Schools, clubs and parents who teach programming need a small two-wheel robot car that pupils can program, watch and repair. It follows a black line, looks for obstacles ahead and to both sides, and carries a small weight for experiments. It runs indoors on smooth floors, tabletops and shallow ramps.

The brand sells it online. It travels by parcel, so nothing may break or work loose on the way. A buyer should be able to replace a worn or broken part with a screwdriver instead of returning the car. Pupils will jam the wheels, pull on leads and put batteries in backwards; none of this may ruin the car.

Lessons are written for an Uno-format controller. Schools also keep stock hobby wheels and drive units as spares, and these must fit.

The maker builds electronic teaching kits. Its moulding presses take parts up to about 100 mm across, and assembly is by hand with simple fixtures.

| Need | Target or limit |
|---|---|
| Yearly volume | 10,000 |
| Length × width × height | at most 220 × 180 × 140 mm |
| Mass with batteries | at most 450 g |
| Payload | 0.3 kg |
| Speed on the level | at least 0.5 m/s |
| Ramp, with payload | 1 in 10 |
| Supply | 7.4 V nominal |
| Running time | 1.2 h per charge at 4.7 W mean draw |
| Line to follow | black, 18 mm wide, on white |
| Obstacle search | 90° to each side of straight ahead |
| Controller | 68.6 × 53.3 mm, standard Uno holes and headers |
| Stock drive unit | 22.4 mm high, 18.8 mm wide; two M3 holes 17.5 mm apart, 20.6 mm behind the shaft |
| Stock wheel shaft | 5.4 mm across, 3.7 mm over two flats |
| Misuse | survives a jammed wheel and reversed batteries |
| Parcel | 0.8 m drop, packed |

The designer's answer:

**What the ramp and the speed ask of a wheel**

At the limits the car weighs 0.45 + 0.3 = 0.75 kg, or 7.4 N. A 1 in 10 ramp takes 0.73 N, and rolling at an assumed 3 % takes 0.22 N. On 66 mm wheels that is 0.95 / 2 × 0.033 = 0.016 N m per wheel. A speed of 0.5 m/s needs 145 rpm.

A size 130 brushed motor turns about 9,600 rpm at 6 V. Through 48:1 it gives 200 rpm, 0.025 N m lasting and 0.08 N m stalled. On the ramp the speed falls to about 200 × (1 − 0.016 / 0.08) = 160 rpm, or 0.55 m/s. A 120:1 reduction would give 80 rpm, or 0.28 m/s, and fail.

**A circuit board as the frame**

A moulded tub would be more than 180 mm long, beyond the presses. A plain plate with separate boards adds wires that can shake loose in a parcel. So the main circuit board is the chassis: FR4, 183 × 126 × 1.6 mm, with a notch for each wheel.

The tail support pushes up with about 3 N when the car is loaded. Across the slots at the drive units about 74 mm of board width remains, so Z = 74 × 1.6² / 6 = 32 mm³. The stress is 3 × 86 / 32 = 8 MPa, even ignoring the weights that relieve it. That is low for FR4, which bears over 300 MPa.

**The third point on the floor**

Four driven wheels would double the motors. A fixed skid drags in turns and can catch at the foot of a ramp. A bought one-inch swivel caster has a 25 mm roller and 15 mm of trail. The drive units lie under the board, so its underside is at 33 + 11.2 = 44.2 mm. The caster is 34.2 mm high, and 10 mm standoffs make up the rest. When the roller trails it reaches 9 mm past the tail.

**Fitting the motor behind the axle**

Motors laid across the car need 27.8 mm each, or 55.6 mm of the 55.8 mm between the two gearboxes. That leaves no room for leads. So each motor lies fore and aft, and a crown gear turns the drive through a right angle.

The stages are 8:32, 12:36, 16:32 and 16:32. The three spur meshes share a 12 mm centre distance at module 0.5, so all gears after the motor's pinion run on two axes. At stall the last mesh carries 0.08 / 0.008 = 10 N. Over 2.1 mm of face, with a form factor of 0.3, that is 10 / (2.1 × 0.5 × 0.3) = 32 MPa, below the 45 MPa or so at which moist PA6 yields. The shock of a sudden jam comes on top and must be tested. Acetal and PA6 alternate along the train, so no gear meshes with its own material.

The output gear and wheel shaft are one acetal moulding. A PA6 stub forms the other end of the shaft, because the first compound gear must slide on between them. A hardened 2 mm pin joins the two. A wheel load of 1.9 N puts about 29 N mm on the pin where they meet: 29 / 0.785 = 37 MPa. The shaft runs in greased plain bores in the ABS shells.

**Holding drive units that schools can swap**

Each gearbox sits between two T-shaped FR4 plates that drop through slots in the chassis. Their heads bear on the board's top, the gearbox bears on its underside, and two M3 × 30 screws clamp the stack. The plates come from the same laminate and router as the chassis, so there are no brackets to bend. The 3.5 mm holes let the gearbox be set against the board before tightening.

The wheel is an ABS rim with a natural rubber tyre stretched over it. Four crush ribs narrow its socket to 5.3 × 3.5 mm on the 5.4 × 3.7 mm shaft. It pushes on without a screw, with a thumb behind the inner stub.

**Looking for walls and lines**

Three fixed ultrasonic units, each 45 mm wide, would need 135 mm side by side and still leave gaps between their beams. One unit on a 9 g servo covers 90° to each side. The head weighs about 13 g, and reaching 600° a second in 0.05 s takes 210 rad/s². Even with all of it at the rim, 0.013 × 0.0237² × 210 = 0.0015 N m, against the servo's lasting 0.05 N m. The head stays within a 23.7 mm radius, and so behind the board's round nose at every angle.

Two reflective sensors, 22 mm apart, straddle the 18 mm line. Soldered straight to the board, they need no bracket or lead, but their faces stand 37.7 mm above the floor. That is far for this type, which works best below 10 mm, and it needs high gain.

**Energy, leads and rough hands**

Two protected 14500 lithium cells in series give 7.4 × 0.8 = 5.9 Wh. 18650 cells would run longer, but weigh some 25 g more each and take about 8 mm from the 16.8 mm load space beside the holder.

Step-down converters give 6.5 V for the motors and 5 V for the rest. MOSFETs in the supply block reversed cells. A resettable fuse in each motor lead holds 0.5 A, but trips surely only at about twice that. A jammed motor draws about 1.07 A, and less when warm, so the cut-off isn't shown. A fuse that trips lower, yet bears the ramp, must be chosen.

The motor plugs have 2.0 mm pitch and the battery plug 2.5 mm, so they cannot be exchanged. The leads between chassis and shield are keyed and differ in their number of ways. Only the servo keeps an unkeyed plug; its plus is in the middle, so turning it round does no harm. The ranger's four-way plug also fits the sensor lead's sockets, so it and its own socket must change. The battery's plug has two ways. With the same plug on the 5 V lead, a careless repair could mix those two, so the 5 V lead has three-way plugs and sockets, with the middle way empty. Hot-melt glue takes the pull at each motor's lower, exposed solder tag.

**Shapes that suit 10,000 a year**

Shells, gears, rims, motor straps and the ranger's mount are injection moulded, and all are well under 100 mm. Deep walls have 0.6° of draft. The shells share one basic half. Tyres are cured in a shut mould. Chassis, shield, motor plates and servo plate are FR4, and their slots and windows have 0.5 mm corners for the router. The threaded strips under the drive units are blanked from 2.5 mm steel, drilled, tapped and zinc plated. Motors, caster, servo, ranger, controller, pins and fasteners are bought.

**Putting it together and taking it apart**

The board is soldered first. Each gear train is meshed outside its box and lowered in as one, so no tooth is forced blind. Motor, second shell, two screws and a soft strap close the unit. The plates drop through the board, and the drive units are clamped. Cell holder, motor plugs, caster, controller, shield and sensor head follow; wheels and cells go on last.

To change a drive unit, pull the wheel, unplug the lead and undo two screws. Loose nuts would have to be held with a spanner or pliers, and a screwdriver alone would not be enough. So a steel strip of 23 × 5.5 × 2.5 mm has both M3 threads; each screw keeps it from turning under the other, and a finger holds it for the first one in and the last one out.

The cell holder and the servo still have loose nuts, and the holder's screws take a hexagon key, so a screwdriver alone cannot change these two. The holder needs cross-recessed screws into nuts soldered under the chassis, with plain spacers in place of the nuts above it. The servo's screws must go in from below, into nuts soldered on top of its plate.

**Check against the brief**

- Size: met, within 220 × 180 × 140 mm. Length is 192 mm with the roller trailing and width is 157 mm. Height is 117 mm at the head and about 125 mm over its lead.
- Mass: met by estimate, 378 g of 450 g.
- Payload: met for strength. The clear strip is only 16.8 mm deep fore and aft, so it suits dense weights, and these must be taped or tied down on an insulating pad, because the motor sockets' solder pins stand up through the board there.
- Speed and ramp: met by calculation, about 0.66 m/s on the level and 0.55 m/s on the ramp.
- Supply: met, 7.4 V nominal.
- Running time: to be tested. Nominal capacity gives 5.9 / 4.7 = 1.26 h, a thin margin, and steady driving takes 4.5 W at the rails, or 5.0 W with 90 % efficient converters, which gives 1.18 h, so a mean of 4.7 W needs some pauses. If the test falls short, cells of about 0.9 Ah are needed.
- Line: to be tested, because of the sensors' height. If it fails, they must move to a small board that holds their faces about 8 mm above the floor.
- Obstacle search: 90° each way takes all of the servo's nominal 180°, so its real travel must be measured. The beam is 105 mm above the floor and may miss low objects close by; if it does, the ranger's mount must tilt down. Direct sun blinds the infrared pairs at the front corners, so lessons must rely on the ranger there.
- Controller, stock drive unit and stock wheel: met by their interface sizes: 68.6 × 53.3 mm, 22.4 × 18.8 mm with holes 17.5 mm apart, and 5.4 × 3.7 mm. A stock drive unit's leads still need the small two-pin plug, so two adapters from that plug to screw terminals, one for each side, must come with the car; they aren't in the model yet.
- Jammed wheel (with the new fuse), pulled leads, reversed cells and parcel drop: to be tested.
- Volume: the processes suit 10,000 a year.

One more weakness: stalled motors can push with 2 × 0.08 / 0.033 = 4.8 N on a 3.7 N car. A sudden reversal may pitch it onto its nose, so the lessons need a drive routine that ramps the speed. Pupils' code that bypasses it can still tip the car, so a skid that clears the foot of a ramp must go under the nose. Both are still to be made.

design.py (build123d, millimetres) builds the pieces and their assembly, and ends with product, the parts list, where each made piece names the folder of its shop programs. Its other words: bodies: what moves as one, the first standing still; joins: how the copies of a body hold; joints: a tree, each at 0 in the pose drawn; couples: gears, screws, belts and cables; rolls: how it runs on the floor; cables: drawn only; order: each copy with the way it comes from, and how far; show: about six seconds of the product at work; along: threaded on before the wire is fixed; carries: the load of its use; yearly: how many are made in a year; spec: the ratings, loads, sizes and flows of such a product; drives: what moves each axis; tools: tool points with their payload; tolerances: datums, sizes and fits that matter, by piece. Part 1 of 2:

FILE: design.py
"""Two-wheel smart robot car on a circuit-board chassis.

It stands on its wheels, with the axle over the origin. Sizes are laid out in the car's own frame
(x to its right, y toward the nose, z up); HEADING turns the whole car so that its nose points to -y.
"""

from collections import namedtuple
from functools import cache
from math import acos, atan2, cos, degrees, hypot, pi, radians, sin, tan

from build123d import *


UP = (Align.CENTER, Align.CENTER, Align.MIN)
DOWN = (Align.CENTER, Align.CENTER, Align.MAX)
SIDES = (1, -1)  # right, left
DRAFT = 0.6
PITCH = 2.54
LEAD_IN = 0.3

# Tyre
TYRE_R, TYRE_HALF, TYRE_WALL = 33.0, 13.2, 2.3
SHOULDER_R, SHOULDER_Z = 32.2, 10.0
TREAD_PITCHES, TREAD_DEPTH, SIPES, SIPE_W = 30, 0.7, 3, 0.9
TYRE_STRETCH = 0.8  # on the bead's radius

# Rim
RIM_HALF, LIP_R, LIP_W, BARREL_R = 13.0, 26.5, 1.3, 23.7
SEAT_R, SEAT_W, BEAD_RIB_R = 25.0, 2.5, 26.8  # bead seats
LEDGE_R, LEDGE_Z0, LEDGE_Z1 = 20.8, 5.8, 7.6
SPOKES, SPOKE_TIP_W, SPOKE_VALLEY_R, SPOKE_Z0, SPOKE_Z1 = 5, 5.0, 10.2, 7.4, 10.8
CUP_R, CUP_Z, CAP_R, CAP_Z, RIM_WALL = 8.5, 6.4, 4.6, 9.4, 1.7
DIMPLE_D, DIMPLE_CIRCLE_R, RIB_Z = 1.4, 12.5, 3.0
HUB_D, HUB_Z, SPOKE_EDGE, PIP_D = 11.0, -16.2, 0.8, 1.4
HUB_PLAY, CRUSH_RIB_R, HUB_GRIP_D, HUB_GRIP_FLATS = 0.1, 0.25, 5.3, 3.5  # four ribs narrow the socket to the TT wheel's 5.3 x 3.5, and are crushed by the shaft
WHEEL_X = 65.5
WHEEL_TURN = {1: 0, -1: -16}

# Gearbox, about its output axis: X toward the nose, Z toward the wheel
BOX_X = 37.3
BOX_FRONT, BOX_REAR, BOX_H, BOX_HALF, BOX_CORNER, BOX_WALL = 11.2, -25.6, 22.4, 9.4, 4.5, 1.3
ROOM_HALF = BOX_HALF - BOX_WALL
NECK_END, NECK_HALF, MOTOR_FACE = -37.5, 8.6, -26.6
MOUNT_X, MOUNT_PITCH, MOUNT_D = -20.6, 17.5, 3.1  # TT gearmotor: two M3 holes 17.5 apart
SHELL_SCREWS = [(-23.0, s * 5.2) for s in SIDES]
SHELL_SCREW_SEAT = 7.8
PEGS, PEG_D, PEG_H = [(8.3, s * 8.3) for s in SIDES], 1.6, 2.0
LUG_X, LUG_L, LUG_W, LUG_H = -31.2, 3.0, 4.6, 2.0
TAB, TAB_T, TAB_HOLE = 5.0, 2.6, 2.6
SHAFT_D, SHAFT_FLATS, SHAFT_END = 5.4, 3.7, 18.3  # TT gearmotor's output shaft
JOURNAL_END, RUN = 9.9, 0.2
PRESS, PINION_PRESS, GEAR_PIN_GRIP = 0.05, 0.06, 0.03
BORE_TOLERANCE = 0.032  # either way, on the bores that drive by their grip

# Gear train, 48 to 1
MODULE, PRESSURE_ANGLE, TOOTH_THINNING = 0.5, 20, 0.05
MOTOR_TEETH, CROWN_TEETH = 8, 32
FAST_PINION, FAST_WHEEL, SLOW_PINION, SLOW_WHEEL = 12, 36, 16, 32
# The teeth are long and the pinions' are shifted outward, so that they stay in mesh when the gears float apart on their pins.
SHIFT = {MOTOR_TEETH: 0.3, FAST_PINION: 0.35, FAST_WHEEL: -0.2, SLOW_PINION: 0.2, SLOW_WHEEL: -0.05}
ADDENDUM = {MOTOR_TEETH: 0.8, FAST_PINION: 0.9, FAST_WHEEL: 1.05, SLOW_PINION: 1.0, SLOW_WHEEL: 1.05}
DEDENDUM = {MOTOR_TEETH: 1.25, FAST_PINION: 1.4, FAST_WHEEL: 1.3, SLOW_PINION: 1.4, SLOW_WHEEL: 1.35}
CROWN_RATIO, FAST_RATIO, SLOW_RATIO = CROWN_TEETH / MOTOR_TEETH, FAST_WHEEL / FAST_PINION, SLOW_WHEEL / SLOW_PINION
PIN_X = -MODULE * (SLOW_PINION + SLOW_WHEEL) / 2
PIN_D, PIN_L, PIN_Z, AXLE_PIN_L, SLEEVE_D = 2.0, 18.0, -8.2, 22.0, 4.4
PIN_SPARE = 0.7  # each dowel seats at its inner end only, and may be 0.5 longer than its name
SPINDLE_D, SHOULDER_D, SHAFT_HOLE_D, SHAFT_HOLE_L = 3.8, 5.0, 1.6, 4.5
END_PLAY, CROWN_PLAY, BACKING_W = 0.15, 0.05, 1.0
CROWN_Z0, CROWN_ROOT_Z, CROWN_TIP_Z, CROWN_R0, CROWN_R1 = -4.3, -2.75, -1.65, 7.8, 9.0
FIRST_Z0, FIRST_Z1 = -1.3, 0.9
SECOND_Z0, SECOND_Z1 = 3.2, 5.0
OUTPUT_Z0, OUTPUT_Z1 = 5.55, 7.65
FLANGE_D, FLANGE_Z = 9.0, -6.8
PINION_L, PINION_Z = 5.4, 4.8

# Size 130 motor, from its front face
CAN_D, CAN_FLATS, CAN_L, CAN_WALL = 20.1, 15.1, 20.2, 0.6
END_CAP_L, END_BOSS_D, END_BOSS_L, END_BUSH_D = 5.0, 9.8, 1.9, 4.4
CAN_TAB_W, CAN_SLIT = 2.3, 0.9
NOSE_D, NOSE_L, MOTOR_SHAFT_L = 6.15, 1.6, 9.5
ARMATURE_D, ARMATURE_Z, ARMATURE_L = 12.8, -10.0, 9.0
TAG_X, TAG_Y, TAG_Z = 8.6, -6.9, -22.2
TAG_R, TAG_ANGLE = hypot(TAG_X, TAG_Y), degrees(atan2(-TAG_Y, TAG_X))
GLUE_D, GLUE_L, LEAD_D = 4.8, 9.0, 1.4
MOTOR_REAR = MOTOR_FACE - CAN_L - END_CAP_L

# Motor strap
STRAP_W, STRAP_T, STRAP_BEND, STRAP_EYE_D = 10.0, 1.0, 4.5, 14.0
STRAP_END, PAD_L, PAD_W, PAD_T, WINDOW_L, WINDOW_W = -29.3, 9.0, 12.0, 1.4, 5.2, 5.6
STRAP_STRETCH = 0.4
WINDOW_X = LUG_X - STRAP_STRETCH

# Chassis board
AXLE_Z = TYRE_R
BOARD_T = 1.6
BOARD_Z = AXLE_Z + BOX_H / 2
DECK_Z = BOARD_Z + BOARD_T
BOARD_HALF, TAIL_Y, TAIL_R, NOSE_Y, CHEEK_Y = 63.0, -110.0, 18.0, 73.0, 40.0
NOTCH_X, NOTCH_Y0, NOTCH_Y1, ROUTER_R = 49.0, -37.5, 36.5, 0.5
CROSS_X, CROSS_LONG, CROSS_SHORT = 21.5, (4.6, 18.6), (14.2, 6.2)
SLOT_W, SLOT_L, NUT_NOTCH = 3.6, 12.0, (6.0, 5.0)
LEAD_SLOT_AT, LEAD_SLOT = (-10.3, -30.1), (14.5, 3.3)
M3_CLEAR = 3.2

# Motor plates
STEM_W, STEM_L, HEAD_W, HEAD_H = 11.0, 22.8, 14.2, 4.0
PLATE_HOLE_D = 3.5  # lets the gearbox be set against the chassis before the screws are tightened
NUT_STRIP_W, NUT_STRIP_T = 5.5, 2.5

# One-inch swivel caster (bought) on its standoffs
CASTER_Y, CASTER_HOLES, POST_L, POST_AF = -91.5, (29.0, 24.4), 10.0, 4.7
PLATE_W, PLATE_L, PLATE_CORNER, PLATE_WAIST, STEEL = 38.0, 33.0, 4.0, 2.7, 1.0
DOME_R0, DOME_R1, DOME_H = 12.2, 15.0, 1.5
RACE_R, RACE_DEPTH, BALL_D, BALLS = 8.8, 0.8, 3.0, 16
FORK_R, FORK_HALF, FORK_EDGE, SKIRT_H, EAR_R, TRAIL = 14.0, 9.5, 2.5, 4.0, 4.5, 15.0
KINGPIN_HEAD_D, KINGPIN_HEAD_H = 11.6, 1.4
KINGPIN_D, KINGPIN_TAIL_D, KINGPIN_SET_D, KINGPIN_SET_H = 7.0, 5.0, 7.5, 1.0
ROLLER_R, ROLLER_W, ROLLER_EDGE, ROLLER_HUB_D = 12.5, 14.6, 3.2, 8.0
RIVET_D, RIVET_HEAD_D, RIVET_HEAD_H, RIVET_BORE, RIVET_BORE_L = 4.0, 6.6, 1.1, 2.8, 2.0
PLATE_Z = BOARD_Z - POST_L
BALL_Z = PLATE_Z - STEEL - DOME_H + RACE_DEPTH - BALL_D / 2
FORK_Z = BALL_Z - BALL_D / 2 + RACE_DEPTH
FORK_DROP = FORK_Z - ROLLER_R
KINGPIN_Z = PLATE_Z - STEEL - DOME_H
KINGPIN_PLAY, CASTER_TURN = 0.3, 9
KINGPIN_L = KINGPIN_Z - FORK_Z + STEEL + KINGPIN_PLAY
CASTER_POSTS = [(a * CASTER_HOLES[0] / 2, CASTER_Y + b * CASTER_HOLES[1] / 2) for a in SIDES for b in SIDES]

# Controller: Arduino Uno outline and holes, from its corner by the power jack
UNO_AT, UNO_L, UNO_W, UNO_Z = (41.9, -4.2), 68.6, 53.3, DECK_Z + POST_L
UNO_HOLES = [(15.24, 50.8), (66.04, 7.62), (66.04, 35.56), (13.97, 2.54)]
UNO_POSTS = [(UNO_AT[0] - u, UNO_AT[1] - v) for u, v in UNO_HOLES[:3]]
UNO_ROWS = {"high": (32.77, 50.8, 8), "low": (54.61, 50.8, 8), "power": (39.37, 2.54, 6), "analog": (57.15, 2.54, 6)}
UNO_SOCKET_H = 8.5

# Shield on the controller, where the leads end
SHIELD_SOCKETS = {"bridge": (25.4, 12.0, 6), "supply": (39.9, 12.0, 3), "sensors": (58.4, 12.0, 4), "ranger": (41.9, 30.0, 5)}
SERVO_PORT = (22.0, 30.0)

# Holder for two 14500 (AA size) cells
HOLDER_Y, HOLDER_L, HOLDER_W, HOLDER_H, HOLDER_WALL, HOLDER_FLOOR = -90.3, 59.0, 32.0, 13.0, 1.2, 3.2
CELL_D, CELL_L, CELL_PITCH, CONTACT_T, SPRING_L = 14.3, 52.4, 15.2, 0.4, 3.4
NUT_H, HOLDER_SCREW_SEAT = 2.4, 2.1
HOLDER_Z = DECK_Z + NUT_H
CELL_Z = HOLDER_FLOOR + CELL_D / 2
HOLDER_SCREWS = [(0, HOLDER_Y + s * CELL_PITCH / 2) for s in SIDES]
LEAD_HOLE_AT = (-8.0, CASTER_Y)

# Pan servo (SG90) and ultrasonic ranger (HC-SR04)
SERVO_Y, SERVO_POST_PITCH, SERVO_POST_L, SERVO_POST_THREAD = 53.0, 28.0, 30.0, 8.0
SERVO_L, SERVO_W, SERVO_BELOW, SERVO_ABOVE, SERVO_LUG_T, SERVO_OFFSET, SERVO_PITCH = 22.5, 12.0, 16.0, 6.6, 2.4, 5.3, 28.0
SERVO_DOME_H, SERVO_LEAD_Z, SPLINE_D, SPLINE_H, SPLINE_THREAD = 4.2, 4.5, 4.8, 3.2, 5.6
HORN_H, HORN_T, HORN_PITCH, HORN_BOSS_H = 4.4, 1.5, 18.0, 2.3
SERVO_PLATE_Z, SERVO_PLATE_RIM, SERVO_PLAY, M2_CLEAR, M2_NUT_H = DECK_Z + SERVO_POST_L, 4.5, 0.3, 2.2, 1.6
SERVO_Z = SERVO_PLATE_Z - SERVO_LUG_T
PAN_Y = 48.0  # the head sweeps a radius of 23.7, and so stays behind the chassis' nose at every angle
HORN_Z = SERVO_Z + SERVO_ABOVE + SERVO_DOME_H
MOUNT_Z = HORN_Z + HORN_H + HORN_BOSS_H
FRAME_W, FRAME_H, FRAME_Y, FRAME_T, FOOT_W, FOOT_Y, STUD_L = 46.0, 26.0, 3.0, 2.0, 26.0, -6.0, 4.0
RANGER_L, RANGER_W, RANGER_T, RANGER_Z, RANGER_HOLES = 45.0, 20.0, 1.2, 14.0, (41.0, 16.6)
EYE_D, EYE_L, EYE_PITCH = 16.0, 12.0, 26.0

# Parts on the chassis board
SENSOR_X, SENSOR_Y, SENSOR_SIZE, SENSOR_PINS = 11.0, 65.8, (4.9, 6.4, 6.5), (2.5, 2.8)  # RPR-220
# Keyed connectors: pitch, length beyond the outer pins, depth, height, pins' distance from the keyed wall, wall
Series = namedtuple("Series", "pitch ends depth height key wall")
XH, PH = Series(2.5, 4.9, 5.8, 7.0, 2.35, 0.75), Series(2.0, 3.9, 4.6, 6.0, 1.7, 0.55)
SOCKET_FLOOR, SOCKET_SETBACK, PLUG_OUT, PLUG_GRIP, PIN_SQUARE, LEG_L = 1.5, 0.8, 2.0, 0.03, 0.64, BOARD_T + 1.2
SOCKETS = {"right motor": (34.0, -62.0, 1, PH), "left motor": (-34.0, -62.0, -1, PH), "battery": (30.5, -91.0, 1, XH)}
HEADER_Y, HEADER_BASE, PLUG_L = 32.4, 2.5, 14.0
DECK_SOCKETS = {"bridge": (16.5, HEADER_Y, 6), "supply": (2.0, HEADER_Y, 3), "sensors": (-16.5, HEADER_Y, 4)}
HEADERS = {"echo": (-6.0, HEADER_Y, 2), "spare": (-32.0, HEADER_Y, 6), "fixed ranger": (0.0, 46.2, 4)}
LOAD_Y, LOAD_KG = -66.0, 0.3  # a load lies on the deck, between controller and cells
RESISTOR_ROW_AT, SWITCH_AT, SWITCH_PINS, POWER_LAMP = (15.6, 45.7), (55.2, -78.8), (2.5, 5.6), (57.5, -97.2)
BULK_CAPACITORS = [(55.5, -56.7), (55.5, -67.5)]
SIDE_EMITTER, SIDE_DETECTOR = (45.5, 39.0), (52.7, 39.0)
TRIMMERS, CHANNEL_LAMPS = {"FLOOR": (32.0, 53.8), "SIDE": (44.8, 30.8)}, {"FLOOR": (11.8, 59.2), "SIDE": (23.5, 59.2)}
LEAD_HOLE_D, MOTOR_MARK_D = 1.0, 2.5
SERVO_POSTS = [(0, SERVO_Y + s * SERVO_POST_PITCH / 2) for s in SIDES]
SERVO_LUGS = [(s * SERVO_PITCH / 2 - SERVO_OFFSET, PAN_Y) for s in SIDES]


def both(*spots):
    return [(s * x, y) for x, y in spots for s in SIDES]


RINGED_HOLES = [*both((45.5, -105.5), (33.5, 61.3)), (-1.4, 0.3), (-34.0, 24.6), (32.4, -69.4)]
MOTOR_MARK_HOLES = both((46.5, -52.4))
SCREW_HOLES = [*CASTER_POSTS, *UNO_POSTS, *SERVO_POSTS, *HOLDER_SCREWS]
SPARE_HOLES = {
    2.2: [(-40.8, 37.6), (-22.7, 25.9), (27.0, -51.0), (23.2, -68.2), (19.2, -68.2), (-19.6, -42.3), *both((18.6, -13.1))],
    2.8: [*both((44.8, 54.0), (39.4, 57.8), (27.7, 64.0), (21.2, 66.0), (5.0, 67.0), (21.2, 16.9), (24.8, 14.2), (19.5, 12.6), (11.2, 0.5), (21.3, -25.8), (43.0, -96.0)),
          (0.0, 59.0), (-57.0, -98.4), (-57.0, -70.3)],
    3.6: [*both((8.2, -20.0), (8.2, -35.8)), (9.3, -30.3)],
    5.4: [(42.0, -83.3), (-43.0, -85.6)],
    8.0: [(0.0, 14.0)],
    9.5: [LEAD_HOLE_AT],  # the battery's plug passes it
}


def row(count, pitch=PITCH):
    return [(k - (count - 1) / 2) * pitch for k in range(count)]


def lead_holes():
    """Where the legs of the sensors, sockets and pin headers pass the board."""
    sensors = [(x + a, y + b) for x, y in both((SENSOR_X, SENSOR_Y)) for a in row(2, SENSOR_PINS[0]) for b in row(2, SENSOR_PINS[1])]
    sockets = [(x, y + b) for x, y, _, series in SOCKETS.values() for b in row(2, series.pitch)]
    return sensors + sockets + pin_rows(DECK_SOCKETS.values(), XH.pitch) + pin_rows(HEADERS.values())


def pin_rows(rows, pitch=PITCH):
    return [(x + a, y) for x, y, count in rows for a in row(count, pitch)]


def polar(r, angle):
    return r * cos(radians(angle)), r * sin(radians(angle))


def drafted(r, depth):
    """The radius at the mouth of a drafted hole that has radius r at its bottom."""
    return r + depth * tan(radians(DRAFT))


def mouth(d, z, way=1):
    """The lead-in of a bore of diameter d that runs upward (way 1) or downward from a face at height z."""
    return Solid.make_cone(d / 2 + LEAD_IN, d / 2, LEAD_IN, Plane((0, 0, z), z_dir=(0, 0, way)))


def flatted(d, flats):
    """A circle with two flats, which face +Y and -Y."""
    with BuildSketch() as section:
        Circle(d / 2)
        Rectangle(d + 1, flats, mode=Mode.INTERSECT)
    return section.sketch


# ---------------------------------------------------------------- chassis

def board_outline():
    """The routed edge of the chassis, with its slots and windows."""
    tongue = BOX_X + BOX_HALF
    slot_edge = BOX_X - BOX_HALF
    with BuildSketch() as outline:
        with BuildLine():
            Polyline((-BOARD_HALF, CHEEK_Y), (-BOARD_HALF, TAIL_Y), (BOARD_HALF, TAIL_Y), (BOARD_HALF, CHEEK_Y))
            ThreePointArc((BOARD_HALF, CHEEK_Y), (0, NOSE_Y), (-BOARD_HALF, CHEEK_Y))
        make_face()
        fillet(outline.vertices().group_by(Axis.Y)[0], TAIL_R)
        with Locations(both((BOARD_HALF, (NOTCH_Y0 + NOTCH_Y1) / 2))):
            RectangleRounded(2 * (BOARD_HALF - NOTCH_X), NOTCH_Y1 - NOTCH_Y0, 2 * ROUTER_R, mode=Mode.SUBTRACT)
        with Locations(both((tongue + SLOT_W / 2, MOUNT_X), (slot_edge - SLOT_W / 2, MOUNT_X))):
            RectangleRounded(SLOT_W, SLOT_L, ROUTER_R, mode=Mode.SUBTRACT)
        with Locations(both((slot_edge - NUT_NOTCH[0] / 2, MOUNT_X))):
            RectangleRounded(*NUT_NOTCH, ROUTER_R, mode=Mode.SUBTRACT)
        with Locations(both((CROSS_X, 0))):
            RectangleRounded(*CROSS_LONG, ROUTER_R, mode=Mode.SUBTRACT)
            RectangleRounded(*CROSS_SHORT, ROUTER_R, mode=Mode.SUBTRACT)
        with Locations(LEAD_SLOT_AT):
            RectangleRounded(*LEAD_SLOT, ROUTER_R, mode=Mode.SUBTRACT)
    return outline.sketch


def make_chassis_board():
    with BuildPart() as board:
        extrude(board_outline(), BOARD_T)
        for d, spots in [*SPARE_HOLES.items(), (M3_CLEAR, RINGED_HOLES + SCREW_HOLES), (MOTOR_MARK_D, MOTOR_MARK_HOLES), (LEAD_HOLE_D, lead_holes())]:
            with Locations(spots):
                Hole(d / 2)
    return board.part


UNO_OUTLINE = [(0, 0), (66, 0), (66, 2.5), (UNO_L, 5.1), (UNO_L, 37.8), (66, 40.4), (66, 51.8), (64.5, UNO_W), (0, UNO_W)]


def uno_outline():
    with BuildSketch() as outline:
        Polygon(*UNO_OUTLINE, align=None)
    return outline.sketch


def make_shield():
    with BuildPart() as board:
        extrude(uno_outline(), BOARD_T)
        with Locations(pin_rows([*UNO_ROWS.values(), (*SERVO_PORT, 3)]) + pin_rows(SHIELD_SOCKETS.values(), XH.pitch)):
            Hole(LEAD_HOLE_D / 2)
    return board.part


def motor_plate_outline():
    """A T whose head lies on the chassis; Y = 0 is the chassis' top."""
    stem_end = -BOARD_T - STEM_L
    half = [(STEM_W / 2, stem_end), (STEM_W / 2, 0), (HEAD_W / 2, 0), (HEAD_W / 2, HEAD_H)]
    with BuildSketch() as outline:
        Polygon(*half, *[(-x, y) for x, y in reversed(half)], align=None)
        fillet(outline.vertices(), ROUTER_R)
    return outline.sketch


PLATE_HOLES = [(0, AXLE_Z - DECK_Z + s * MOUNT_PITCH / 2) for s in SIDES]


def make_motor_plate():
    with BuildPart() as plate:
        extrude(motor_plate_outline(), BOARD_T)
        with Locations(PLATE_HOLES):
            Hole(PLATE_HOLE_D / 2)
    return plate.part


def make_nut_strip():
    """Has the threads for both screws of a drive unit, so that neither needs a spanner."""
    with BuildPart() as strip:
        with BuildSketch():
            SlotOverall(MOUNT_PITCH + NUT_STRIP_W, NUT_STRIP_W, rotation=90)
        extrude(amount=NUT_STRIP_T)
        with GridLocations(0, MOUNT_PITCH, 1, 2):
            Hole(1.5)
    return strip.part


# ---------------------------------------------------------------- gearbox

def box_plan(inset=0.0):
    with BuildSketch() as plan:
        with Locations(((BOX_FRONT + BOX_REAR) / 2, 0)):
            Rectangle(BOX_FRONT - BOX_REAR - 2 * inset, BOX_H - 2 * inset)
        fillet(plan.vertices().group_by(Axis.X)[-1], BOX_CORNER - inset)
    return plan.sketch


@cache
def shell_half():
    """What both shells share; the seam lies at Z = 0."""
    mounts = [(MOUNT_X, s * MOUNT_PITCH / 2) for s in SIDES]
    with BuildPart() as neck:
        extrude(Plane.YZ.offset(NECK_END) * flatted(BOX_H - 0.4, 2 * NECK_HALF), BOX_REAR - NECK_END + 0.5)
        with BuildSketch():
            Rectangle(-2 * NECK_END, 2 * BOX_H)
        extrude(amount=BOX_HALF, taper=DRAFT, mode=Mode.INTERSECT)
    with BuildPart() as pocket:
        extrude(Plane.YZ.offset(MOTOR_FACE) * flatted(CAN_D + 0.1, CAN_FLATS + 0.1), NECK_END - MOTOR_FACE - 1)
        with BuildSketch():
            with Locations((MOTOR_FACE, 0)):
                Rectangle(BOX_H, 2 * BOX_H, align=(Align.MAX, Align.CENTER))
        extrude(amount=BOX_HALF, taper=DRAFT, mode=Mode.INTERSECT)
    with BuildPart() as room:
        extrude(box_plan(BOX_WALL), ROOM_HALF, taper=DRAFT)
        for spots, r in ((mounts, 2.5), (SHELL_SCREWS, 1.9), (PEGS, 1.8)):
            with Locations(spots):
                Cone(r, drafted(r, ROOM_HALF), ROOM_HALF, align=UP, mode=Mode.SUBTRACT)
        with BuildSketch():  # webs that tie the bosses into the corners
            with Locations([(BOX_REAR, s * BOX_H / 2) for s in SIDES]):
                Rectangle(2 * (MOUNT_X - BOX_REAR), 2 * (BOX_H / 2 - SHELL_SCREWS[0][1]))
            with Locations([(BOX_FRONT, s * BOX_H / 2) for s in SIDES]):
                Rectangle(2 * (BOX_FRONT - PEGS[0][0]), 2 * (BOX_H / 2 - PEGS[0][1]))
        extrude(amount=ROOM_HALF, taper=-DRAFT, mode=Mode.SUBTRACT)
    with BuildPart() as shell:
        extrude(box_plan(), BOX_HALF, taper=DRAFT)
        fillet(shell.edges().group_by(Axis.Z)[-1], 0.5)
        add(neck.part)
        with BuildSketch(Plane.XZ):  # ramped lug for the strap
            Polygon((LUG_X, NECK_HALF), (LUG_X, NECK_HALF + LUG_H), (LUG_X - 1.2, NECK_HALF + LUG_H), (LUG_X - LUG_L, NECK_HALF), align=None)
        extrude(amount=LUG_W / 2, both=True)
        add([room.part, pocket.part], mode=Mode.SUBTRACT)
        with Locations((MOTOR_FACE, 0, 0)):
            Cylinder(NOSE_D / 2 + 0.05, 6, rotation=(0, 90, 0), mode=Mode.SUBTRACT)
        Cylinder((SHAFT_D + RUN) / 2, 2 * BOX_HALF, align=UP, mode=Mode.SUBTRACT)
        add(mouth(SHAFT_D + RUN, ROOM_HALF), mode=Mode.SUBTRACT)
        with Locations(mounts):
            Cone(drafted(MOUNT_D / 2, BOX_HALF), MOUNT_D / 2, BOX_HALF, align=UP, mode=Mode.SUBTRACT)
        with Locations([(BOX_REAR + 1.6, s * 8.3) for s in SIDES]):  # cores out the corners
            Cone(drafted(0.75, 6), 0.75, 6, align=UP, mode=Mode.SUBTRACT)
    return shell.part


def make_inner_shell():
    """Carries the gear pin, the pegs, the screws' pilot holes and the tab. A rib backs the crown gear's rim where the motor's pinion presses on it."""
    boss_z = CROWN_PLAY - CROWN_Z0
    with BuildPart() as shell:
        add(shell_half())
        with Locations((PIN_X, 0, boss_z)):
            Cone(SLEEVE_D / 2, SLEEVE_D / 2 + 0.1, ROOM_HALF - boss_z, align=UP)
            Cylinder((PIN_D - GEAR_PIN_GRIP) / 2, -PIN_Z - boss_z, align=UP, mode=Mode.SUBTRACT)
            add(mouth(PIN_D - GEAR_PIN_GRIP, 0), mode=Mode.SUBTRACT)
        with BuildSketch(Plane.XY.offset(boss_z)):
            with Locations((PIN_X - CROWN_R0 + BACKING_W, 0)):
                RectangleRounded(PIN_X - CROWN_R0 - BOX_REAR, BACKING_W, 0.3, align=(Align.MAX, Align.CENTER))
        extrude(amount=ROOM_HALF - boss_z, taper=-DRAFT)
        with BuildSketch():
            with Locations((BOX_FRONT + TAB / 2 - 0.25, 0)):
                Rectangle(TAB + 0.5, TAB)
                Circle(TAB_HOLE / 2, mode=Mode.SUBTRACT)
        extrude(amount=TAB_T)
        with Locations(PEGS):
            Cylinder(PEG_D / 2, PEG_H, align=DOWN)
        chamfer(shell.edges().group_by(Axis.Z)[0], 0.3)
        with Locations(SHELL_SCREWS):
            Cylinder(0.68, ROOM_HALF - 0.6, align=UP, mode=Mode.SUBTRACT)
    return shell.part


def make_outer_shell():
    """Carries the locating boss over the gear pin, and the screws' heads."""
    with BuildPart() as shell:
        add(shell_half())
        with BuildSketch(Plane.XY.offset(BOX_HALF)):
            Circle(SHAFT_D / 2 + 1.2)
            Circle((SHAFT_D + RUN) / 2, mode=Mode.SUBTRACT)
        extrude(amount=0.4)
        with Locations((PIN_X, 0, BOX_HALF)):
            Cylinder(2.0, 2.0, align=UP)
        fillet(shell.edges().group_by(Axis.Z)[-1], 0.5)
        with Locations((PIN_X, 0, ROOM_HALF)):
            Cylinder(PIN_D / 2 + 0.05, PIN_Z + PIN_L + PIN_SPARE - ROOM_HALF, align=UP, mode=Mode.SUBTRACT)
            add(mouth(PIN_D + 0.1, 0), mode=Mode.SUBTRACT)
        with Locations(PEGS):
            Cylinder(PEG_D / 2 + 0.05, PEG_H + 0.5, align=UP, mode=Mode.SUBTRACT)
            add(mouth(PEG_D + 0.1, 0), mode=Mode.SUBTRACT)
        with Locations(SHELL_SCREWS):
            Cone(drafted(0.95, BOX_HALF), 0.95, BOX_HALF, align=UP, mode=Mode.SUBTRACT)
        with Locations([(x, y, SHELL_SCREW_SEAT) for x, y in SHELL_SCREWS]):
            Cylinder(1.7, BOX_HALF, align=UP, mode=Mode.SUBTRACT)
    return shell.part


def tip_radius(teeth):
    return MODULE * (teeth / 2 + ADDENDUM[teeth] + SHIFT[teeth])


def spur(teeth, gap_first=False):
    """Involute teeth, with a tooth (or a gap) on +X."""
    alpha, pitch_r = radians(PRESSURE_ANGLE), MODULE * teeth / 2
    base_r, tip_r, root_r = pitch_r * cos(alpha), tip_radius(teeth), pitch_r - MODULE * (DEDENDUM[teeth] - SHIFT[teeth])
    thickness = MODULE * (pi / 2 + 2 * SHIFT[teeth] * tan(alpha)) - TOOTH_THINNING

    def half_angle(r):
        roll = acos(min(1, base_r / r))
        return degrees(thickness / 2 / pitch_r + tan(alpha) - alpha - tan(roll) + roll)

    radii, step = [root_r + (tip_r - root_r) * k / 5 for k in range(6)], 360 / teeth
    with BuildSketch() as gear:
        with BuildLine():
            for k in range(teeth):
                middle = step * (k + 0.5 * gap_first)
                rising, falling = ([polar(r, middle + s * half_angle(r)) for r in radii] for s in (-1, 1))
                Spline(rising)
                ThreePointArc(rising[-1], polar(tip_r, middle), falling[-1])
                Spline(falling)
                ThreePointArc(falling[0], polar(root_r, middle + step / 2), polar(root_r, middle + step - half_angle(root_r)))
        make_face()
    return gear.sketch


def make_motor_pinion():
    """Pressed on until the motor's shaft meets the floor of its bore; the press spreads its teeth to their running size."""
    with BuildPart() as pinion:
        extrude(spur(MOTOR_TEETH, gap_first=True), PINION_L)
        Cylinder((PIN_D - PINION_PRESS) / 2, MOTOR_SHAFT_L - PINION_Z, align=UP, mode=Mode.SUBTRACT)
        add(mouth(PIN_D - PINION_PRESS, 0), mode=Mode.SUBTRACT)
    return pinion.part


def make_crown_gear():
    """Face teeth for the motor's pinion, and the pinion that drives the first compound gear."""
    tip_w, root_w, top, tip_r = 0.26, 1.12, FIRST_Z1 + 0.4, tip_radius(FAST_PINION)
    with BuildPart() as tooth:
        with BuildSketch(Plane.YZ.offset(CROWN_R0)):
            Polygon((-root_w / 2, CROWN_ROOT_Z), (root_w / 2, CROWN_ROOT_Z), (tip_w / 2, CROWN_TIP_Z), (-tip_w / 2, CROWN_TIP_Z), align=None)
        extrude(amount=CROWN_R1 - CROWN_R0)
    with BuildPart() as gear:
        with Locations((0, 0, CROWN_Z0)):
            Cylinder(CROWN_R1 + 0.1, CROWN_ROOT_Z - CROWN_Z0, align=UP)
            Cylinder(SLEEVE_D / 2, SECOND_Z0 - END_PLAY - CROWN_Z0, align=UP)
        with PolarLocations(0, CROWN_TEETH):
            add(tooth.part)
        extrude(Plane.XY.offset(CROWN_ROOT_Z) * spur(FAST_PINION, gap_first=True), top - CROWN_ROOT_Z)
        with BuildSketch(Plane.XZ):  # the teeth's ends lead the first gear into mesh
            Polygon((tip_r - 2 * LEAD_IN, top), (tip_r + LEAD_IN, top), (tip_r + LEAD_IN, top - 1.5 * LEAD_IN), align=None)
        revolve(axis=Axis.Z, mode=Mode.SUBTRACT)
        Hole((PIN_D + RUN) / 2)
        add(mouth(PIN_D + RUN, CROWN_Z0), mode=Mode.SUBTRACT)
    return gear.part


def make_first_gear():
    """Runs free on the inner stub's spindle."""
    with BuildPart() as gear:
        extrude(Plane.XY.offset(FIRST_Z0) * spur(FAST_WHEEL), FIRST_Z1 - FIRST_Z0)
        extrude(Plane.XY.offset(FIRST_Z1) * spur(SLOW_PINION, gap_first=True), OUTPUT_Z0 - END_PLAY - FIRST_Z1)
        Hole((SPINDLE_D + RUN) / 2)
    return gear.part


def make_second_gear():
    """Runs free on the gear pin, over the crown gear."""
    with BuildPart() as gear:
        extrude(Plane.XY.offset(SECOND_Z0) * spur(SLOW_WHEEL), SECOND_Z1 - SECOND_Z0)
        extrude(Plane.XY.offset(SECOND_Z1) * spur(SLOW_PINION, gap_first=True), ROOM_HALF - END_PLAY - SECOND_Z1)
        Hole((PIN_D + RUN) / 2)
        add(mouth(PIN_D + RUN, SECOND_Z0), mode=Mode.SUBTRACT)
    return gear.part


def shaft_end(more=0.0):
    """The TT gearmotor's 5.4 x 3.7 shaft end, with its draft."""
    with BuildPart() as end:
        for z in (JOURNAL_END, SHAFT_END):
            thinner = 2 * drafted(0, z - JOURNAL_END) - more
            with BuildSketch(Plane.XY.offset(z)):
                add(flatted(SHAFT_D - thinner, SHAFT_FLATS - thinner))
        loft()
    return end.part


def stub(start, spare=0.0):
    """Thrust flange, journal and flatted end of the output, with the seat for its pin."""
    with BuildPart() as end:
        with Locations((0, 0, start)):
            Cylinder(FLANGE_D / 2, ROOM_HALF - END_PLAY - start, align=UP)
            Cylinder(SHAFT_D / 2, JOURNAL_END - start, align=UP)
        add(shaft_end())
        chamfer(end.edges().group_by(Axis.Z)[-1], 0.4)
        Cylinder((PIN_D - PRESS) / 2, AXLE_PIN_L + 2 * spare, mode=Mode.SUBTRACT)
        with Locations((0, 0, SHAFT_END)):
            Hole(SHAFT_HOLE_D / 2, SHAFT_HOLE_L)  # the standard shaft's screw hole, which this wheel leaves unused
    return end.part


def make_output_gear():
    with BuildPart() as gear:
        extrude(Plane.XY.offset(OUTPUT_Z0) * spur(SLOW_WHEEL), OUTPUT_Z1 - OUTPUT_Z0)
        Hole((PIN_D - PRESS) / 2)
        add(mouth(PIN_D - PRESS, OUTPUT_Z0), mode=Mode.SUBTRACT)
        add(stub(OUTPUT_Z1, PIN_SPARE))
    return gear.part


def make_inner_stub():
    """Its spindle carries the first gear and is the stop for the output gear, so that the pin's length sets no play."""
    shoulder, seat, tight = END_PLAY - FIRST_Z0, -FLANGE_Z, (PIN_D - PRESS) / 2
    with BuildPart() as end:
        with Locations((0, 0, -OUTPUT_Z0)):
            Cylinder(SPINDLE_D / 2, OUTPUT_Z0 + shoulder, align=UP)
        chamfer(end.edges().group_by(Axis.Z)[0], LEAD_IN)
        with Locations((0, 0, shoulder)):
            Cone(SHOULDER_D / 2, drafted(SHOULDER_D / 2, seat - shoulder), seat - shoulder, align=UP)
        with Locations((0, 0, seat)):  # the pin slides through the spindle, and is tight beyond it
            Cone(drafted(tight, OUTPUT_Z0 + seat), tight, OUTPUT_Z0 + seat, align=DOWN, mode=Mode.SUBTRACT)
        add(mouth(PIN_D, -OUTPUT_Z0), mode=Mode.SUBTRACT)
        add(stub(seat))
        Hole(SHAFT_HOLE_D / 2)
    return end.part


def strap_side(inset):
    """The room within the strap's inner face (inset 0) or within its outer face."""
    mouth, rear = NECK_HALF + 0.35 - inset, MOTOR_REAR + inset
    heel = mouth - (STRAP_END - rear) * tan(radians(2.2))
    with BuildSketch() as side:
        Polygon((STRAP_END, -mouth), (STRAP_END, mouth), (rear, heel), (rear, -heel), align=None)
        fillet(side.vertices().group_by(Axis.X)[0], STRAP_BEND - inset)
    return side.sketch


def make_strap():
    """A soft U round the motor's end cap, with a window for each lug."""
    length = STRAP_END - MOTOR_REAR + STRAP_T
    with BuildPart() as width:
        with BuildSketch(Plane.YZ.offset(STRAP_END)):
            Rectangle(STRAP_W + 0.6, 3 * NECK_HALF)
        extrude(amount=-length, taper=DRAFT)
    with BuildPart() as strap:
        extrude(Plane.XZ * strap_side(-STRAP_T), STRAP_W, both=True)
        add(width.part, mode=Mode.INTERSECT)
        with BuildSketch(Plane.YZ.offset(STRAP_END)):
            RectangleRounded(PAD_W, 2 * (NECK_HALF + 0.35 + PAD_T), 0.6)
        extrude(amount=-PAD_L, taper=DRAFT)
        extrude(Plane.XZ * strap_side(0), STRAP_W, both=True, mode=Mode.SUBTRACT)
        with BuildSketch(Plane.YZ.offset(MOTOR_REAR)):
            Circle(STRAP_EYE_D / 2)
        extrude(amount=-STRAP_T - 0.3)
        with Locations((MOTOR_REAR, 0, 0)):
            Cylinder(END_BOSS_D / 2 + 0.1, 4 * STRAP_T, rotation=(0, 90, 0), mode=Mode.SUBTRACT)
        with Locations((WINDOW_X - WINDOW_L / 2, 0, 0)):
            Box(WINDOW_L, WINDOW_W, 3 * NECK_HALF, mode=Mode.SUBTRACT)
    return strap.part


# ---------------------------------------------------------------- motor (bought)

def make_motor_can():
    with BuildPart() as can:
        extrude(flatted(CAN_D, CAN_FLATS), -CAN_L)
        fillet(can.edges().group_by(Axis.Z)[-1], 0.8)
        Cylinder(NOSE_D / 2, NOSE_L, align=UP)
        extrude(Plane.XY.offset(-CAN_WALL) * flatted(CAN_D - 2 * CAN_WALL, CAN_FLATS - 2 * CAN_WALL), -CAN_L, mode=Mode.SUBTRACT)
        Hole(PIN_D / 2 + 0.03)
        with Locations([(0, y, -CAN_L) for y in row(2, CAN_TAB_W + CAN_SLIT)]):  # slits beside the tabs that hold the end cap
            Box(CAN_D + 1, CAN_SLIT, 3.6, mode=Mode.SUBTRACT)
    return can.part


def make_motor_magnet():
    with BuildPart() as magnet:
        with BuildSketch(Plane.XY.offset(ARMATURE_Z)):
            Circle(CAN_D / 2 - CAN_WALL)
            Circle(ARMATURE_D / 2 + 0.4, mode=Mode.SUBTRACT)
            Rectangle(CAN_D, 11.0, align=(Align.MIN, Align.CENTER), mode=Mode.INTERSECT)
        extrude(amount=6.0, both=True)
    return magnet.part


def make_motor_brush():
    """A leaf on the commutator that runs out of the end cap as a solder tag."""
    with BuildPart() as brush:
        with BuildSketch(Plane.XY.offset(TAG_Z)):
            Polygon((2.05, 1.0), (2.05, TAG_Y - 0.15), (TAG_X + 1.3, TAG_Y - 0.15), (TAG_X + 1.3, TAG_Y + 0.15), (2.35, TAG_Y + 0.15), (2.35, 1.0), align=None)
        extrude(amount=1.0, both=True)
        with Locations((TAG_X, TAG_Y, TAG_Z)):
            Cylinder(0.5, 1, rotation=(90, 0, 0), mode=Mode.SUBTRACT)
    return brush.part


def make_motor_end_cap():
    brush = make_motor_brush()
    with BuildPart() as cap:
        extrude(Plane.XY.offset(-CAN_L) * flatted(CAN_D, CAN_FLATS), -END_CAP_L)
        fillet(cap.edges().group_by(Axis.Z)[0], 2.2)
        with Locations((0, 0, -CAN_L - END_CAP_L)):
            Cylinder(END_BOSS_D / 2, END_BOSS_L, align=DOWN)
        fillet(cap.edges().group_by(Axis.Z)[0], 0.8)
        with BuildSketch(Plane.XY.offset(-CAN_L - END_CAP_L - END_BOSS_L)):  # the ring round the rear bush
            Circle(END_BUSH_D / 2)
            Circle(END_BUSH_D / 2 - 0.6, mode=Mode.SUBTRACT)
        extrude(amount=0.4, mode=Mode.SUBTRACT)
        extrude(Plane.XY.offset(-CAN_L) * flatted(CAN_D - 2 * CAN_WALL, CAN_FLATS - 2 * CAN_WALL), 1.5)
        extrude(Plane.XY.offset(-CAN_L + 1.5) * flatted(CAN_D - 5, CAN_FLATS - 4), -END_CAP_L, mode=Mode.SUBTRACT)
        with Locations([(s * CAN_D / 2, 0, -CAN_L) for s in SIDES]):
            Box(3.2, CAN_TAB_W + 2 * CAN_SLIT, END_CAP_L, align=DOWN, mode=Mode.SUBTRACT)
        Hole(PIN_D / 2 + 0.03)
        add([brush, mirror(brush, Plane.YZ, mode=Mode.PRIVATE)], mode=Mode.SUBTRACT)
    return cap.part


def make_motor_rotor():
    """Shaft, three-pole stack and commutator."""
    rear = -CAN_L - END_CAP_L - END_BOSS_L - 0.7
    with BuildPart() as rotor:
        with BuildSketch(Plane.XY.offset(ARMATURE_Z)):
            Circle(ARMATURE_D / 2)
            Circle(ARMATURE_D / 2 - 1.0, mode=Mode.SUBTRACT)
            with PolarLocations(ARMATURE_D / 2, 3, 60):
                Rectangle(4.0, 1.8, mode=Mode.SUBTRACT)
            with PolarLocations(ARMATURE_D / 4, 3):
                Rectangle(ARMATURE_D / 2 - 1, 2.0)
            Circle(2.2)
        extrude(amount=ARMATURE_L / 2, both=True)
        with Locations((0, 0, rear)):
            Cylinder(PIN_D / 2, MOTOR_SHAFT_L - rear, align=UP)
        chamfer(rotor.edges().group_by(Axis.Z)[0] + rotor.edges().group_by(Axis.Z)[-1], LEAD_IN)
        with Locations((0, 0, -CAN_L - END_CAP_L + 1.5 + END_PLAY)):
            Cylinder(2.0, 5.5, align=UP)
        with Locations((0, 0, -CAN_WALL - END_PLAY)):
            Cylinder(1.8, 2.5, align=DOWN)
    return rotor.part


def make_motor_coil():
    with BuildPart() as coil:
        with BuildSketch(Plane.YZ.offset(2.3)):
            with Locations((0, ARMATURE_Z)):
                RectangleRounded(5.0, ARMATURE_L + 3.6, 2.0)
                Rectangle(2.0, ARMATURE_L, mode=Mode.SUBTRACT)
        extrude(amount=2.4)
    return coil.part


def make_lead_glue():
    """A bead of hot-melt glue over the lower, exposed solder tag, which takes the lead's pull."""
    with BuildPart() as bead:
        with BuildSketch(Plane.XZ):
            with Locations((TAG_R, TAG_Z - 1)):
                SlotOverall(GLUE_L, GLUE_D, rotation=90)
                Rectangle(GLUE_D, GLUE_L, align=(Align.MIN, Align.CENTER), mode=Mode.INTERSECT)
        revolve(axis=Axis((TAG_R, 0, 0), (0, 0, 1)))
        Cylinder(CAN_D / 2, 2 * CAN_L, align=DOWN, mode=Mode.SUBTRACT)
        with Locations((TAG_R, 0, TAG_Z)):
            Cylinder(LEAD_D / 2, GLUE_L, align=DOWN, mode=Mode.SUBTRACT)
            for s in SIDES:
                Box(3.2, 0.3, 2.0, rotation=(0, 0, s * TAG_ANGLE), mode=Mode.SUBTRACT)
    return bead.part


# ---------------------------------------------------------------- wheel

def spoke_star():
    reach = BARREL_R - 0.4
    with BuildSketch() as star:
        corners = []
        for k in range(SPOKES):
            angle = 180 + k * 360 / SPOKES
            spread = degrees(SPOKE_TIP_W / 2 / reach)
            corners += [polar(reach, angle - spread), polar(reach, angle + spread), polar(SPOKE_VALLEY_R, angle + 180 / SPOKES)]
        Polygon(*corners, align=None)
        fillet(star.vertices().sort_by_distance((0, 0, 0))[:SPOKES], 3.5)
    return star.sketch


def crush_ribs():
    """One rib on each flat and each round of the hub's socket, which follows the shaft's draft and begins with a ramp; Z is the shaft's."""
    start = HUB_Z + WHEEL_X - BOX_X + 0.5
    with BuildPart() as ribs:
        for angle, (shaft, grip) in zip(range(0, 360, 90), 2 * [(SHAFT_D, HUB_GRIP_D), (SHAFT_FLATS, HUB_GRIP_FLATS)]):
            for z, across in ((start, shaft + 2 * HUB_PLAY), (start + 0.8, grip), (SHAFT_END, grip)):
                with BuildSketch(Plane.XY.offset(z)):
                    with Locations(polar(across / 2 - drafted(0, z - JOURNAL_END) + CRUSH_RIB_R, angle)):
                        Circle(CRUSH_RIB_R)
            loft(ruled=True)
    return ribs.part


def make_rim():
    """Z points away from the car."""
    seat_z = RIM_HALF - LIP_W
    rib_z = seat_z - SEAT_W
    outside = [(LIP_R, RIM_HALF), (LIP_R, seat_z), (SEAT_R, seat_z), (SEAT_R, rib_z), (BEAD_RIB_R, rib_z), (BEAD_RIB_R, rib_z - 1.1), (SEAT_R, rib_z - 1.3)]
    socket_end, ribs = SHAFT_END + BOX_X - WHEEL_X, crush_ribs()
    with BuildPart() as crown:
        with BuildSketch(Plane.XZ):
            Polygon((0, SPOKE_Z0), (BARREL_R - 1, SPOKE_Z0), (BARREL_R - 1, LEDGE_Z1), (LEDGE_R, SPOKE_Z1 - 0.7), (SPOKE_VALLEY_R, SPOKE_Z1), (0, SPOKE_Z1), align=None)
        revolve(axis=Axis.Z)
    with BuildPart() as spokes:
        extrude(Plane.XY.offset(SPOKE_Z0) * spoke_star(), SPOKE_Z1 - SPOKE_Z0, taper=4)
        add(crown.part, mode=Mode.INTERSECT)
    with BuildPart() as rib:
        with BuildSketch(Plane.XY.offset(SPOKE_Z0)):
            with Locations((-(BARREL_R + CAP_R) / 2, 0)):
                Rectangle(BARREL_R - CAP_R, 1.4)
        extrude(amount=-SPOKE_Z0, taper=1)
        with BuildSketch(Plane.XZ):
            Polygon((0, RIB_Z - 0.5), (-BARREL_R - 1, LEDGE_Z0 - 0.6), (-BARREL_R - 1, -1), (0, -1), align=None)
        extrude(amount=2, both=True, mode=Mode.SUBTRACT)
    with BuildPart() as rim:
        with BuildSketch(Plane.XZ) as barrel:
            Polygon((BARREL_R, -RIM_HALF), *[(r, -z) for r, z in outside], *reversed(outside), (BARREL_R, RIM_HALF), (BARREL_R - 0.5, LEDGE_Z1),
                    (LEDGE_R, LEDGE_Z1), (LEDGE_R, LEDGE_Z0), (BARREL_R - 0.5, LEDGE_Z0), align=None)
            fillet([v for v in barrel.vertices() if max(abs(v.Y), abs(v.Z)) == RIM_HALF], 0.6)
        revolve(axis=Axis.Z)
        add(spokes.part)
        with BuildSketch(Plane.XZ):
            Polygon((0, HUB_Z), (HUB_D / 2, HUB_Z), (HUB_D / 2 + 0.25, CUP_Z - RIM_WALL), (CUP_R + 0.8, CUP_Z - RIM_WALL), (CUP_R + 1.2, SPOKE_Z0), (0, SPOKE_Z0), align=None)
        revolve(axis=Axis.Z)
        with PolarLocations(0, SPOKES):
            add(rib.part)
        with BuildSketch(Plane.XZ):  # the dished centre round the cap, which has a pip in its middle
            with BuildLine():
                FilletPolyline((PIP_D / 2, CAP_Z), (CAP_R, CAP_Z), (CAP_R + 0.2, CUP_Z), (CUP_R - 0.9, CUP_Z), (CUP_R, SPOKE_Z1), (CUP_R + SPOKE_EDGE, SPOKE_Z1), radius=SPOKE_EDGE)
                Polyline((CUP_R + SPOKE_EDGE, SPOKE_Z1), (CUP_R + SPOKE_EDGE, RIM_HALF), (0, RIM_HALF), (0, CAP_Z + 0.4), (PIP_D / 2 - 0.2, CAP_Z + 0.4), (PIP_D / 2, CAP_Z))
            make_face()
        revolve(axis=Axis.Z, mode=Mode.SUBTRACT)
        with Locations((0, 0, SPOKE_Z1)), PolarLocations(DIMPLE_CIRCLE_R, SPOKES, 180):
            Hole(DIMPLE_D / 2, 0.8)
        with Locations((0, 0, BOX_X - WHEEL_X)):
            add(shaft_end(more=HUB_PLAY), mode=Mode.SUBTRACT)
        chamfer(rim.faces().sort_by(Axis.Z)[0].inner_wires()[0].edges(), 0.4)
        with Locations((0, 0, BOX_X - WHEEL_X)):
            add(ribs)
        with Locations((0, 0, socket_end)):
            Cone(1.65, 1.5, CAP_Z - RIM_WALL - socket_end, align=UP, mode=Mode.SUBTRACT)
    return rim.part


def tyre_section():
    seat_z = RIM_HALF - LIP_W
    bead_r, bead_z = SEAT_R - TYRE_STRETCH, seat_z - SEAT_W
    inner_shoulder = (SHOULDER_R - TYRE_WALL, SHOULDER_Z - 0.9)
    with BuildSketch() as section:
        with BuildLine():
            Polyline((BEAD_RIB_R + 0.3, bead_z), (bead_r, bead_z), (bead_r, seat_z), (LIP_R, seat_z), (LIP_R, RIM_HALF - 0.3))
            ThreePointArc((LIP_R, RIM_HALF - 0.3), (LIP_R + 1.8, TYRE_HALF), (SHOULDER_R - 2.7, RIM_HALF - 0.1))
            ThreePointArc((SHOULDER_R - 2.7, RIM_HALF - 0.1), (SHOULDER_R - 0.95, SHOULDER_Z + 1.8), (SHOULDER_R, SHOULDER_Z))
            ThreePointArc((BEAD_RIB_R + 0.3, bead_z), (BEAD_RIB_R + 2, SHOULDER_Z + 0.4), inner_shoulder)
            mirror(about=Plane.XZ)
            ThreePointArc((SHOULDER_R, SHOULDER_Z), (TYRE_R, 0), (SHOULDER_R, -SHOULDER_Z))
            ThreePointArc(inner_shoulder, (TYRE_R - TYRE_WALL, 0), (inner_shoulder[0], -inner_shoulder[1]))
        make_face()
    return section.sketch


def tread_pitch():
    """The cuts of one pitch: notches in the centre ribs, hooks round the shoulder blocks, and sipes."""
    crown = Plane((TYRE_R - TREAD_DEPTH, 0, 0), x_dir=(0, 1, 0), z_dir=(1, 0, 0))
    blocks = Plane((TYRE_R - TREAD_DEPTH, 0, 3.5), x_dir=(0, 1, 0), z_dir=(cos(radians(7)), 0, sin(radians(7))))
    shoulder = Plane((SHOULDER_R - 1.25, 0, SHOULDER_Z + 1.35), x_dir=(0, 1, 0), z_dir=(cos(radians(42)), 0, sin(radians(42))))
    with BuildPart() as sipe:
        with BuildSketch(shoulder):
            Polygon((0, -2.2), (SIPE_W, -2.2), (-0.3, 2.2), (-0.3 - SIPE_W, 2.2), align=None)
        extrude(amount=2)
    with BuildPart() as cuts:
        with BuildSketch(crown):
            Polygon((-0.5, 1.2), (0.5, 1.2), (0.9, 3.4), (-0.3, 3.4), align=None)
        extrude(amount=2)
        with BuildSketch(blocks):
            Polygon((-0.2, 0.1), (1.0, 0.1), (2.4, 5.8), (1.0, 5.8), align=None)
            Polygon((-2.9, 2.4), (-1.7, 2.4), (-1.1, 5.8), (-2.4, 5.8), align=None)
        extrude(amount=2)
        with PolarLocations(0, SIPES, angular_range=360 / TREAD_PITCHES):
            add(sipe.part)
        mirror(about=Plane.XY)
    return cuts.part


def make_tyre():
    cuts = tread_pitch()
    with BuildPart() as tyre:
        revolve(Plane.XZ * tyre_section(), Axis.Z)
        with BuildSketch(Plane.XZ):
            for z, floor, width in ((0, TYRE_R - 0.8, 0.8), (3.5, TYRE_R - 0.9, 0.9), (9.3, SHOULDER_R - 0.8, 0.8)):
                with Locations({(floor, z), (floor, -z)}):
                    Rectangle(2, width, align=(Align.MIN, Align.CENTER))
        revolve(axis=Axis.Z, mode=Mode.SUBTRACT)
        with PolarLocations(0, TREAD_PITCHES):
            add(cuts, mode=Mode.SUBTRACT)
    return tyre.part

# ---------------------------------------------------------------- caster (bought)

def race(level, way):
    """The corners (r, z, radius) of a ball track pressed into a face at that level; way 1 is upward."""
    track_r, flank = BALL_D / 2 + 0.1, radians(30)
    apex = RACE_DEPTH + track_r * (1 / cos(flank) - 1)
    half = apex / tan(flank)
    return [(RACE_R - half, level, 1.5), (RACE_R, level + way * apex, track_r), (RACE_R + half, level, 1.5)]


def pressed_section(corners, rim, way):
    """Sheet of one thickness that lies above (way 1) or below a face through these corners, from the axis out to rim."""
    points = [Vector(0, corners[0][1]), *(Vector(r, z) for r, z, _ in corners), Vector(rim, corners[-1][1])]
    normals = [Vector(-(b - a).Y, (b - a).X).normalized() * way for a, b in zip(points, points[1:])]
    far = [p + (m + n) * (STEEL / (1 + m.dot(n))) for p, m, n in zip(points, [normals[0], *normals], [*normals, normals[-1]])]
    turns = [1 if (b - a).cross(c - b).Z * way > 0 else -1 for a, b, c in zip(points, points[1:], points[2:])]
    with BuildSketch() as section:
        with BuildLine():
            FilletPolyline(points, radius=[r for *_, r in corners])
            FilletPolyline(far, radius=[r - turn * STEEL for (*_, r), turn in zip(corners, turns)])
            Line(points[0], far[0])
            Line(points[-1], far[-1])
        make_face()
    return section.sketch


def caster_plate_form():
    """The pressed sheet before trimming; Z = 0 bears on the standoffs."""
    land = -STEEL - DOME_H
    with BuildPart() as form:
        revolve(Plane.XZ * pressed_section([*race(land, 1), (DOME_R0, land, 2.0), (DOME_R1, -STEEL, 2.0)], PLATE_W, 1), Axis.Z)
    return form.part


def caster_plate_outline():
    x, y = PLATE_W / 2 + 0.4, PLATE_L / 2
    with BuildSketch() as outline:
        with BuildLine():
            for s in SIDES:
                Line((-x, s * y), (x, s * y))
                ThreePointArc((s * x, -y), (s * (PLATE_W / 2 - PLATE_WAIST), 0), (s * x, y))
        make_face()
        fillet(outline.vertices(), PLATE_CORNER)
    return outline.sketch


def make_caster_plate():
    with BuildPart() as plate:
        add(caster_plate_form())
        extrude(caster_plate_outline(), 5, both=True, mode=Mode.INTERSECT)
        Hole((KINGPIN_TAIL_D + 0.1) / 2)
        with GridLocations(*CASTER_HOLES, 2, 2):
            Hole(1.75)
    return plate.part


def fork_plan(inset, front):
    """A dish that narrows to two parallel legs."""
    r, half, lean = FORK_R - inset, FORK_HALF - inset, 38
    knee = (half, (r - half * cos(radians(lean))) / sin(radians(lean)))
    with BuildSketch() as plan:
        with BuildLine():
            ThreePointArc(polar(r, lean), (0, -r), polar(r, 180 - lean))
            for s in SIDES:
                FilletPolyline((s * polar(r, lean)[0], polar(r, lean)[1]), (s * knee[0], knee[1]), (s * half, front), radius=2.0 + inset)
            Line((-half, front), (half, front))
        make_face()
    return plan.sketch


def caster_fork_form():
    """The drawn shell before trimming; Z = 0 is its top."""
    depth, front, flat = FORK_DROP + 2 * EAR_R, 2 * TRAIL, FORK_R - FORK_EDGE - 0.2
    walls = []
    for inset in (0, STEEL):
        with BuildPart() as wall:
            extrude(Plane.XY.offset(-inset) * fork_plan(inset, front), -depth + inset)
            fillet(wall.edges().group_by(Axis.Z)[-1].sort_by(Axis.Y)[:-1], FORK_EDGE - inset)
        walls.append(wall.part)
    with BuildPart() as form:
        add(walls[0])
        add(walls[1], mode=Mode.SUBTRACT)
        Hole(flat)
        revolve(Plane.XZ * pressed_section(race(0, -1), flat, -1), Axis.Z)
    return form.part


def make_caster_fork():
    ear = (TRAIL, -FORK_DROP)
    heel = (ear[0] - EAR_R * cos(radians(32)), ear[1] - EAR_R * sin(radians(32)))
    with BuildPart() as fork:
        add(caster_fork_form())
        with BuildSketch(Plane.YZ):
            with BuildLine():
                FilletPolyline((-FORK_R - 1, -SKIRT_H), (2.0, -SKIRT_H), heel, radius=9)
                ThreePointArc(heel, (ear[0], ear[1] - EAR_R), (ear[0] + EAR_R, ear[1]))
                FilletPolyline((ear[0] + EAR_R, ear[1]), (ear[0] + EAR_R, -9), (FORK_R + 0.5, -SKIRT_H), (FORK_R + 0.5, 1), radius=2)
                Polyline((FORK_R + 0.5, 1), (-FORK_R - 1, 1), (-FORK_R - 1, -SKIRT_H))
            make_face()
        extrude(amount=FORK_R + 1, both=True, mode=Mode.INTERSECT)
        Hole((KINGPIN_D + RUN) / 2)
        with Locations((0, *ear)):
            Cylinder((RIVET_D + 0.1) / 2, 2 * FORK_R, rotation=(0, 90, 0), mode=Mode.SUBTRACT)
    return fork.part


KINGPIN_BODY = [(0, -KINGPIN_L - KINGPIN_HEAD_H), (KINGPIN_HEAD_D / 2 - 0.7, -KINGPIN_L - KINGPIN_HEAD_H), (KINGPIN_HEAD_D / 2, -KINGPIN_L - KINGPIN_HEAD_H / 2),
                (KINGPIN_HEAD_D / 2, -KINGPIN_L), (KINGPIN_D / 2, -KINGPIN_L), (KINGPIN_D / 2, 0), (KINGPIN_TAIL_D / 2, 0)]


def make_kingpin():
    """A shouldered rivet, as set over the plate; Z = 0 is its shoulder."""
    top = STEEL + KINGPIN_SET_H
    with BuildPart() as pin:
        with BuildSketch(Plane.XZ):
            Polygon(*KINGPIN_BODY, (KINGPIN_TAIL_D / 2, STEEL), (KINGPIN_SET_D / 2, STEEL), (KINGPIN_SET_D / 2 - 0.5, top), (0, top), align=None)
        revolve(axis=Axis.Z)
    return pin.part


RIVET_BODY = [(0, -FORK_HALF - RIVET_HEAD_H), (RIVET_HEAD_D / 2 - 0.8, -FORK_HALF - RIVET_HEAD_H), (RIVET_HEAD_D / 2, -FORK_HALF - 0.4), (RIVET_HEAD_D / 2, -FORK_HALF), (RIVET_D / 2, -FORK_HALF)]


def make_roller_axle():
    """A semi-tubular rivet with its rim rolled over the fork's leg."""
    floor, rim = FORK_HALF - RIVET_BORE_L, (RIVET_D - RIVET_BORE) / 2 + 0.2
    with BuildPart() as rivet:
        with BuildSketch(Plane.XZ):
            with BuildLine():
                Polyline((RIVET_BORE / 2, FORK_HALF), (RIVET_BORE / 2, floor), (0, floor), *RIVET_BODY, (RIVET_D / 2, FORK_HALF), (RIVET_HEAD_D / 2, FORK_HALF))
                SagittaArc((RIVET_HEAD_D / 2, FORK_HALF), (RIVET_BORE / 2, FORK_HALF), -rim)
            make_face()
        revolve(axis=Axis.Z)
    return rivet.part


def make_roller():
    half, hub_half, bore = ROLLER_W / 2, FORK_HALF - STEEL - 0.3, (RIVET_D + RUN) / 2
    with BuildPart() as roller:
        with BuildSketch(Plane.XZ) as section:
            with BuildLine():
                Polyline((ROLLER_R - 0.7, -half), (0, -half), (0, half), (ROLLER_R - 0.7, half))
                ThreePointArc((ROLLER_R - 0.7, half), (ROLLER_R, 0), (ROLLER_R - 0.7, -half))
            make_face()
            fillet(section.vertices().group_by(Axis.X)[-1], ROLLER_EDGE)
        revolve(axis=Axis.Z)
        Cylinder(ROLLER_HUB_D / 2, 2 * hub_half)
        Hole(bore)
    return roller.part
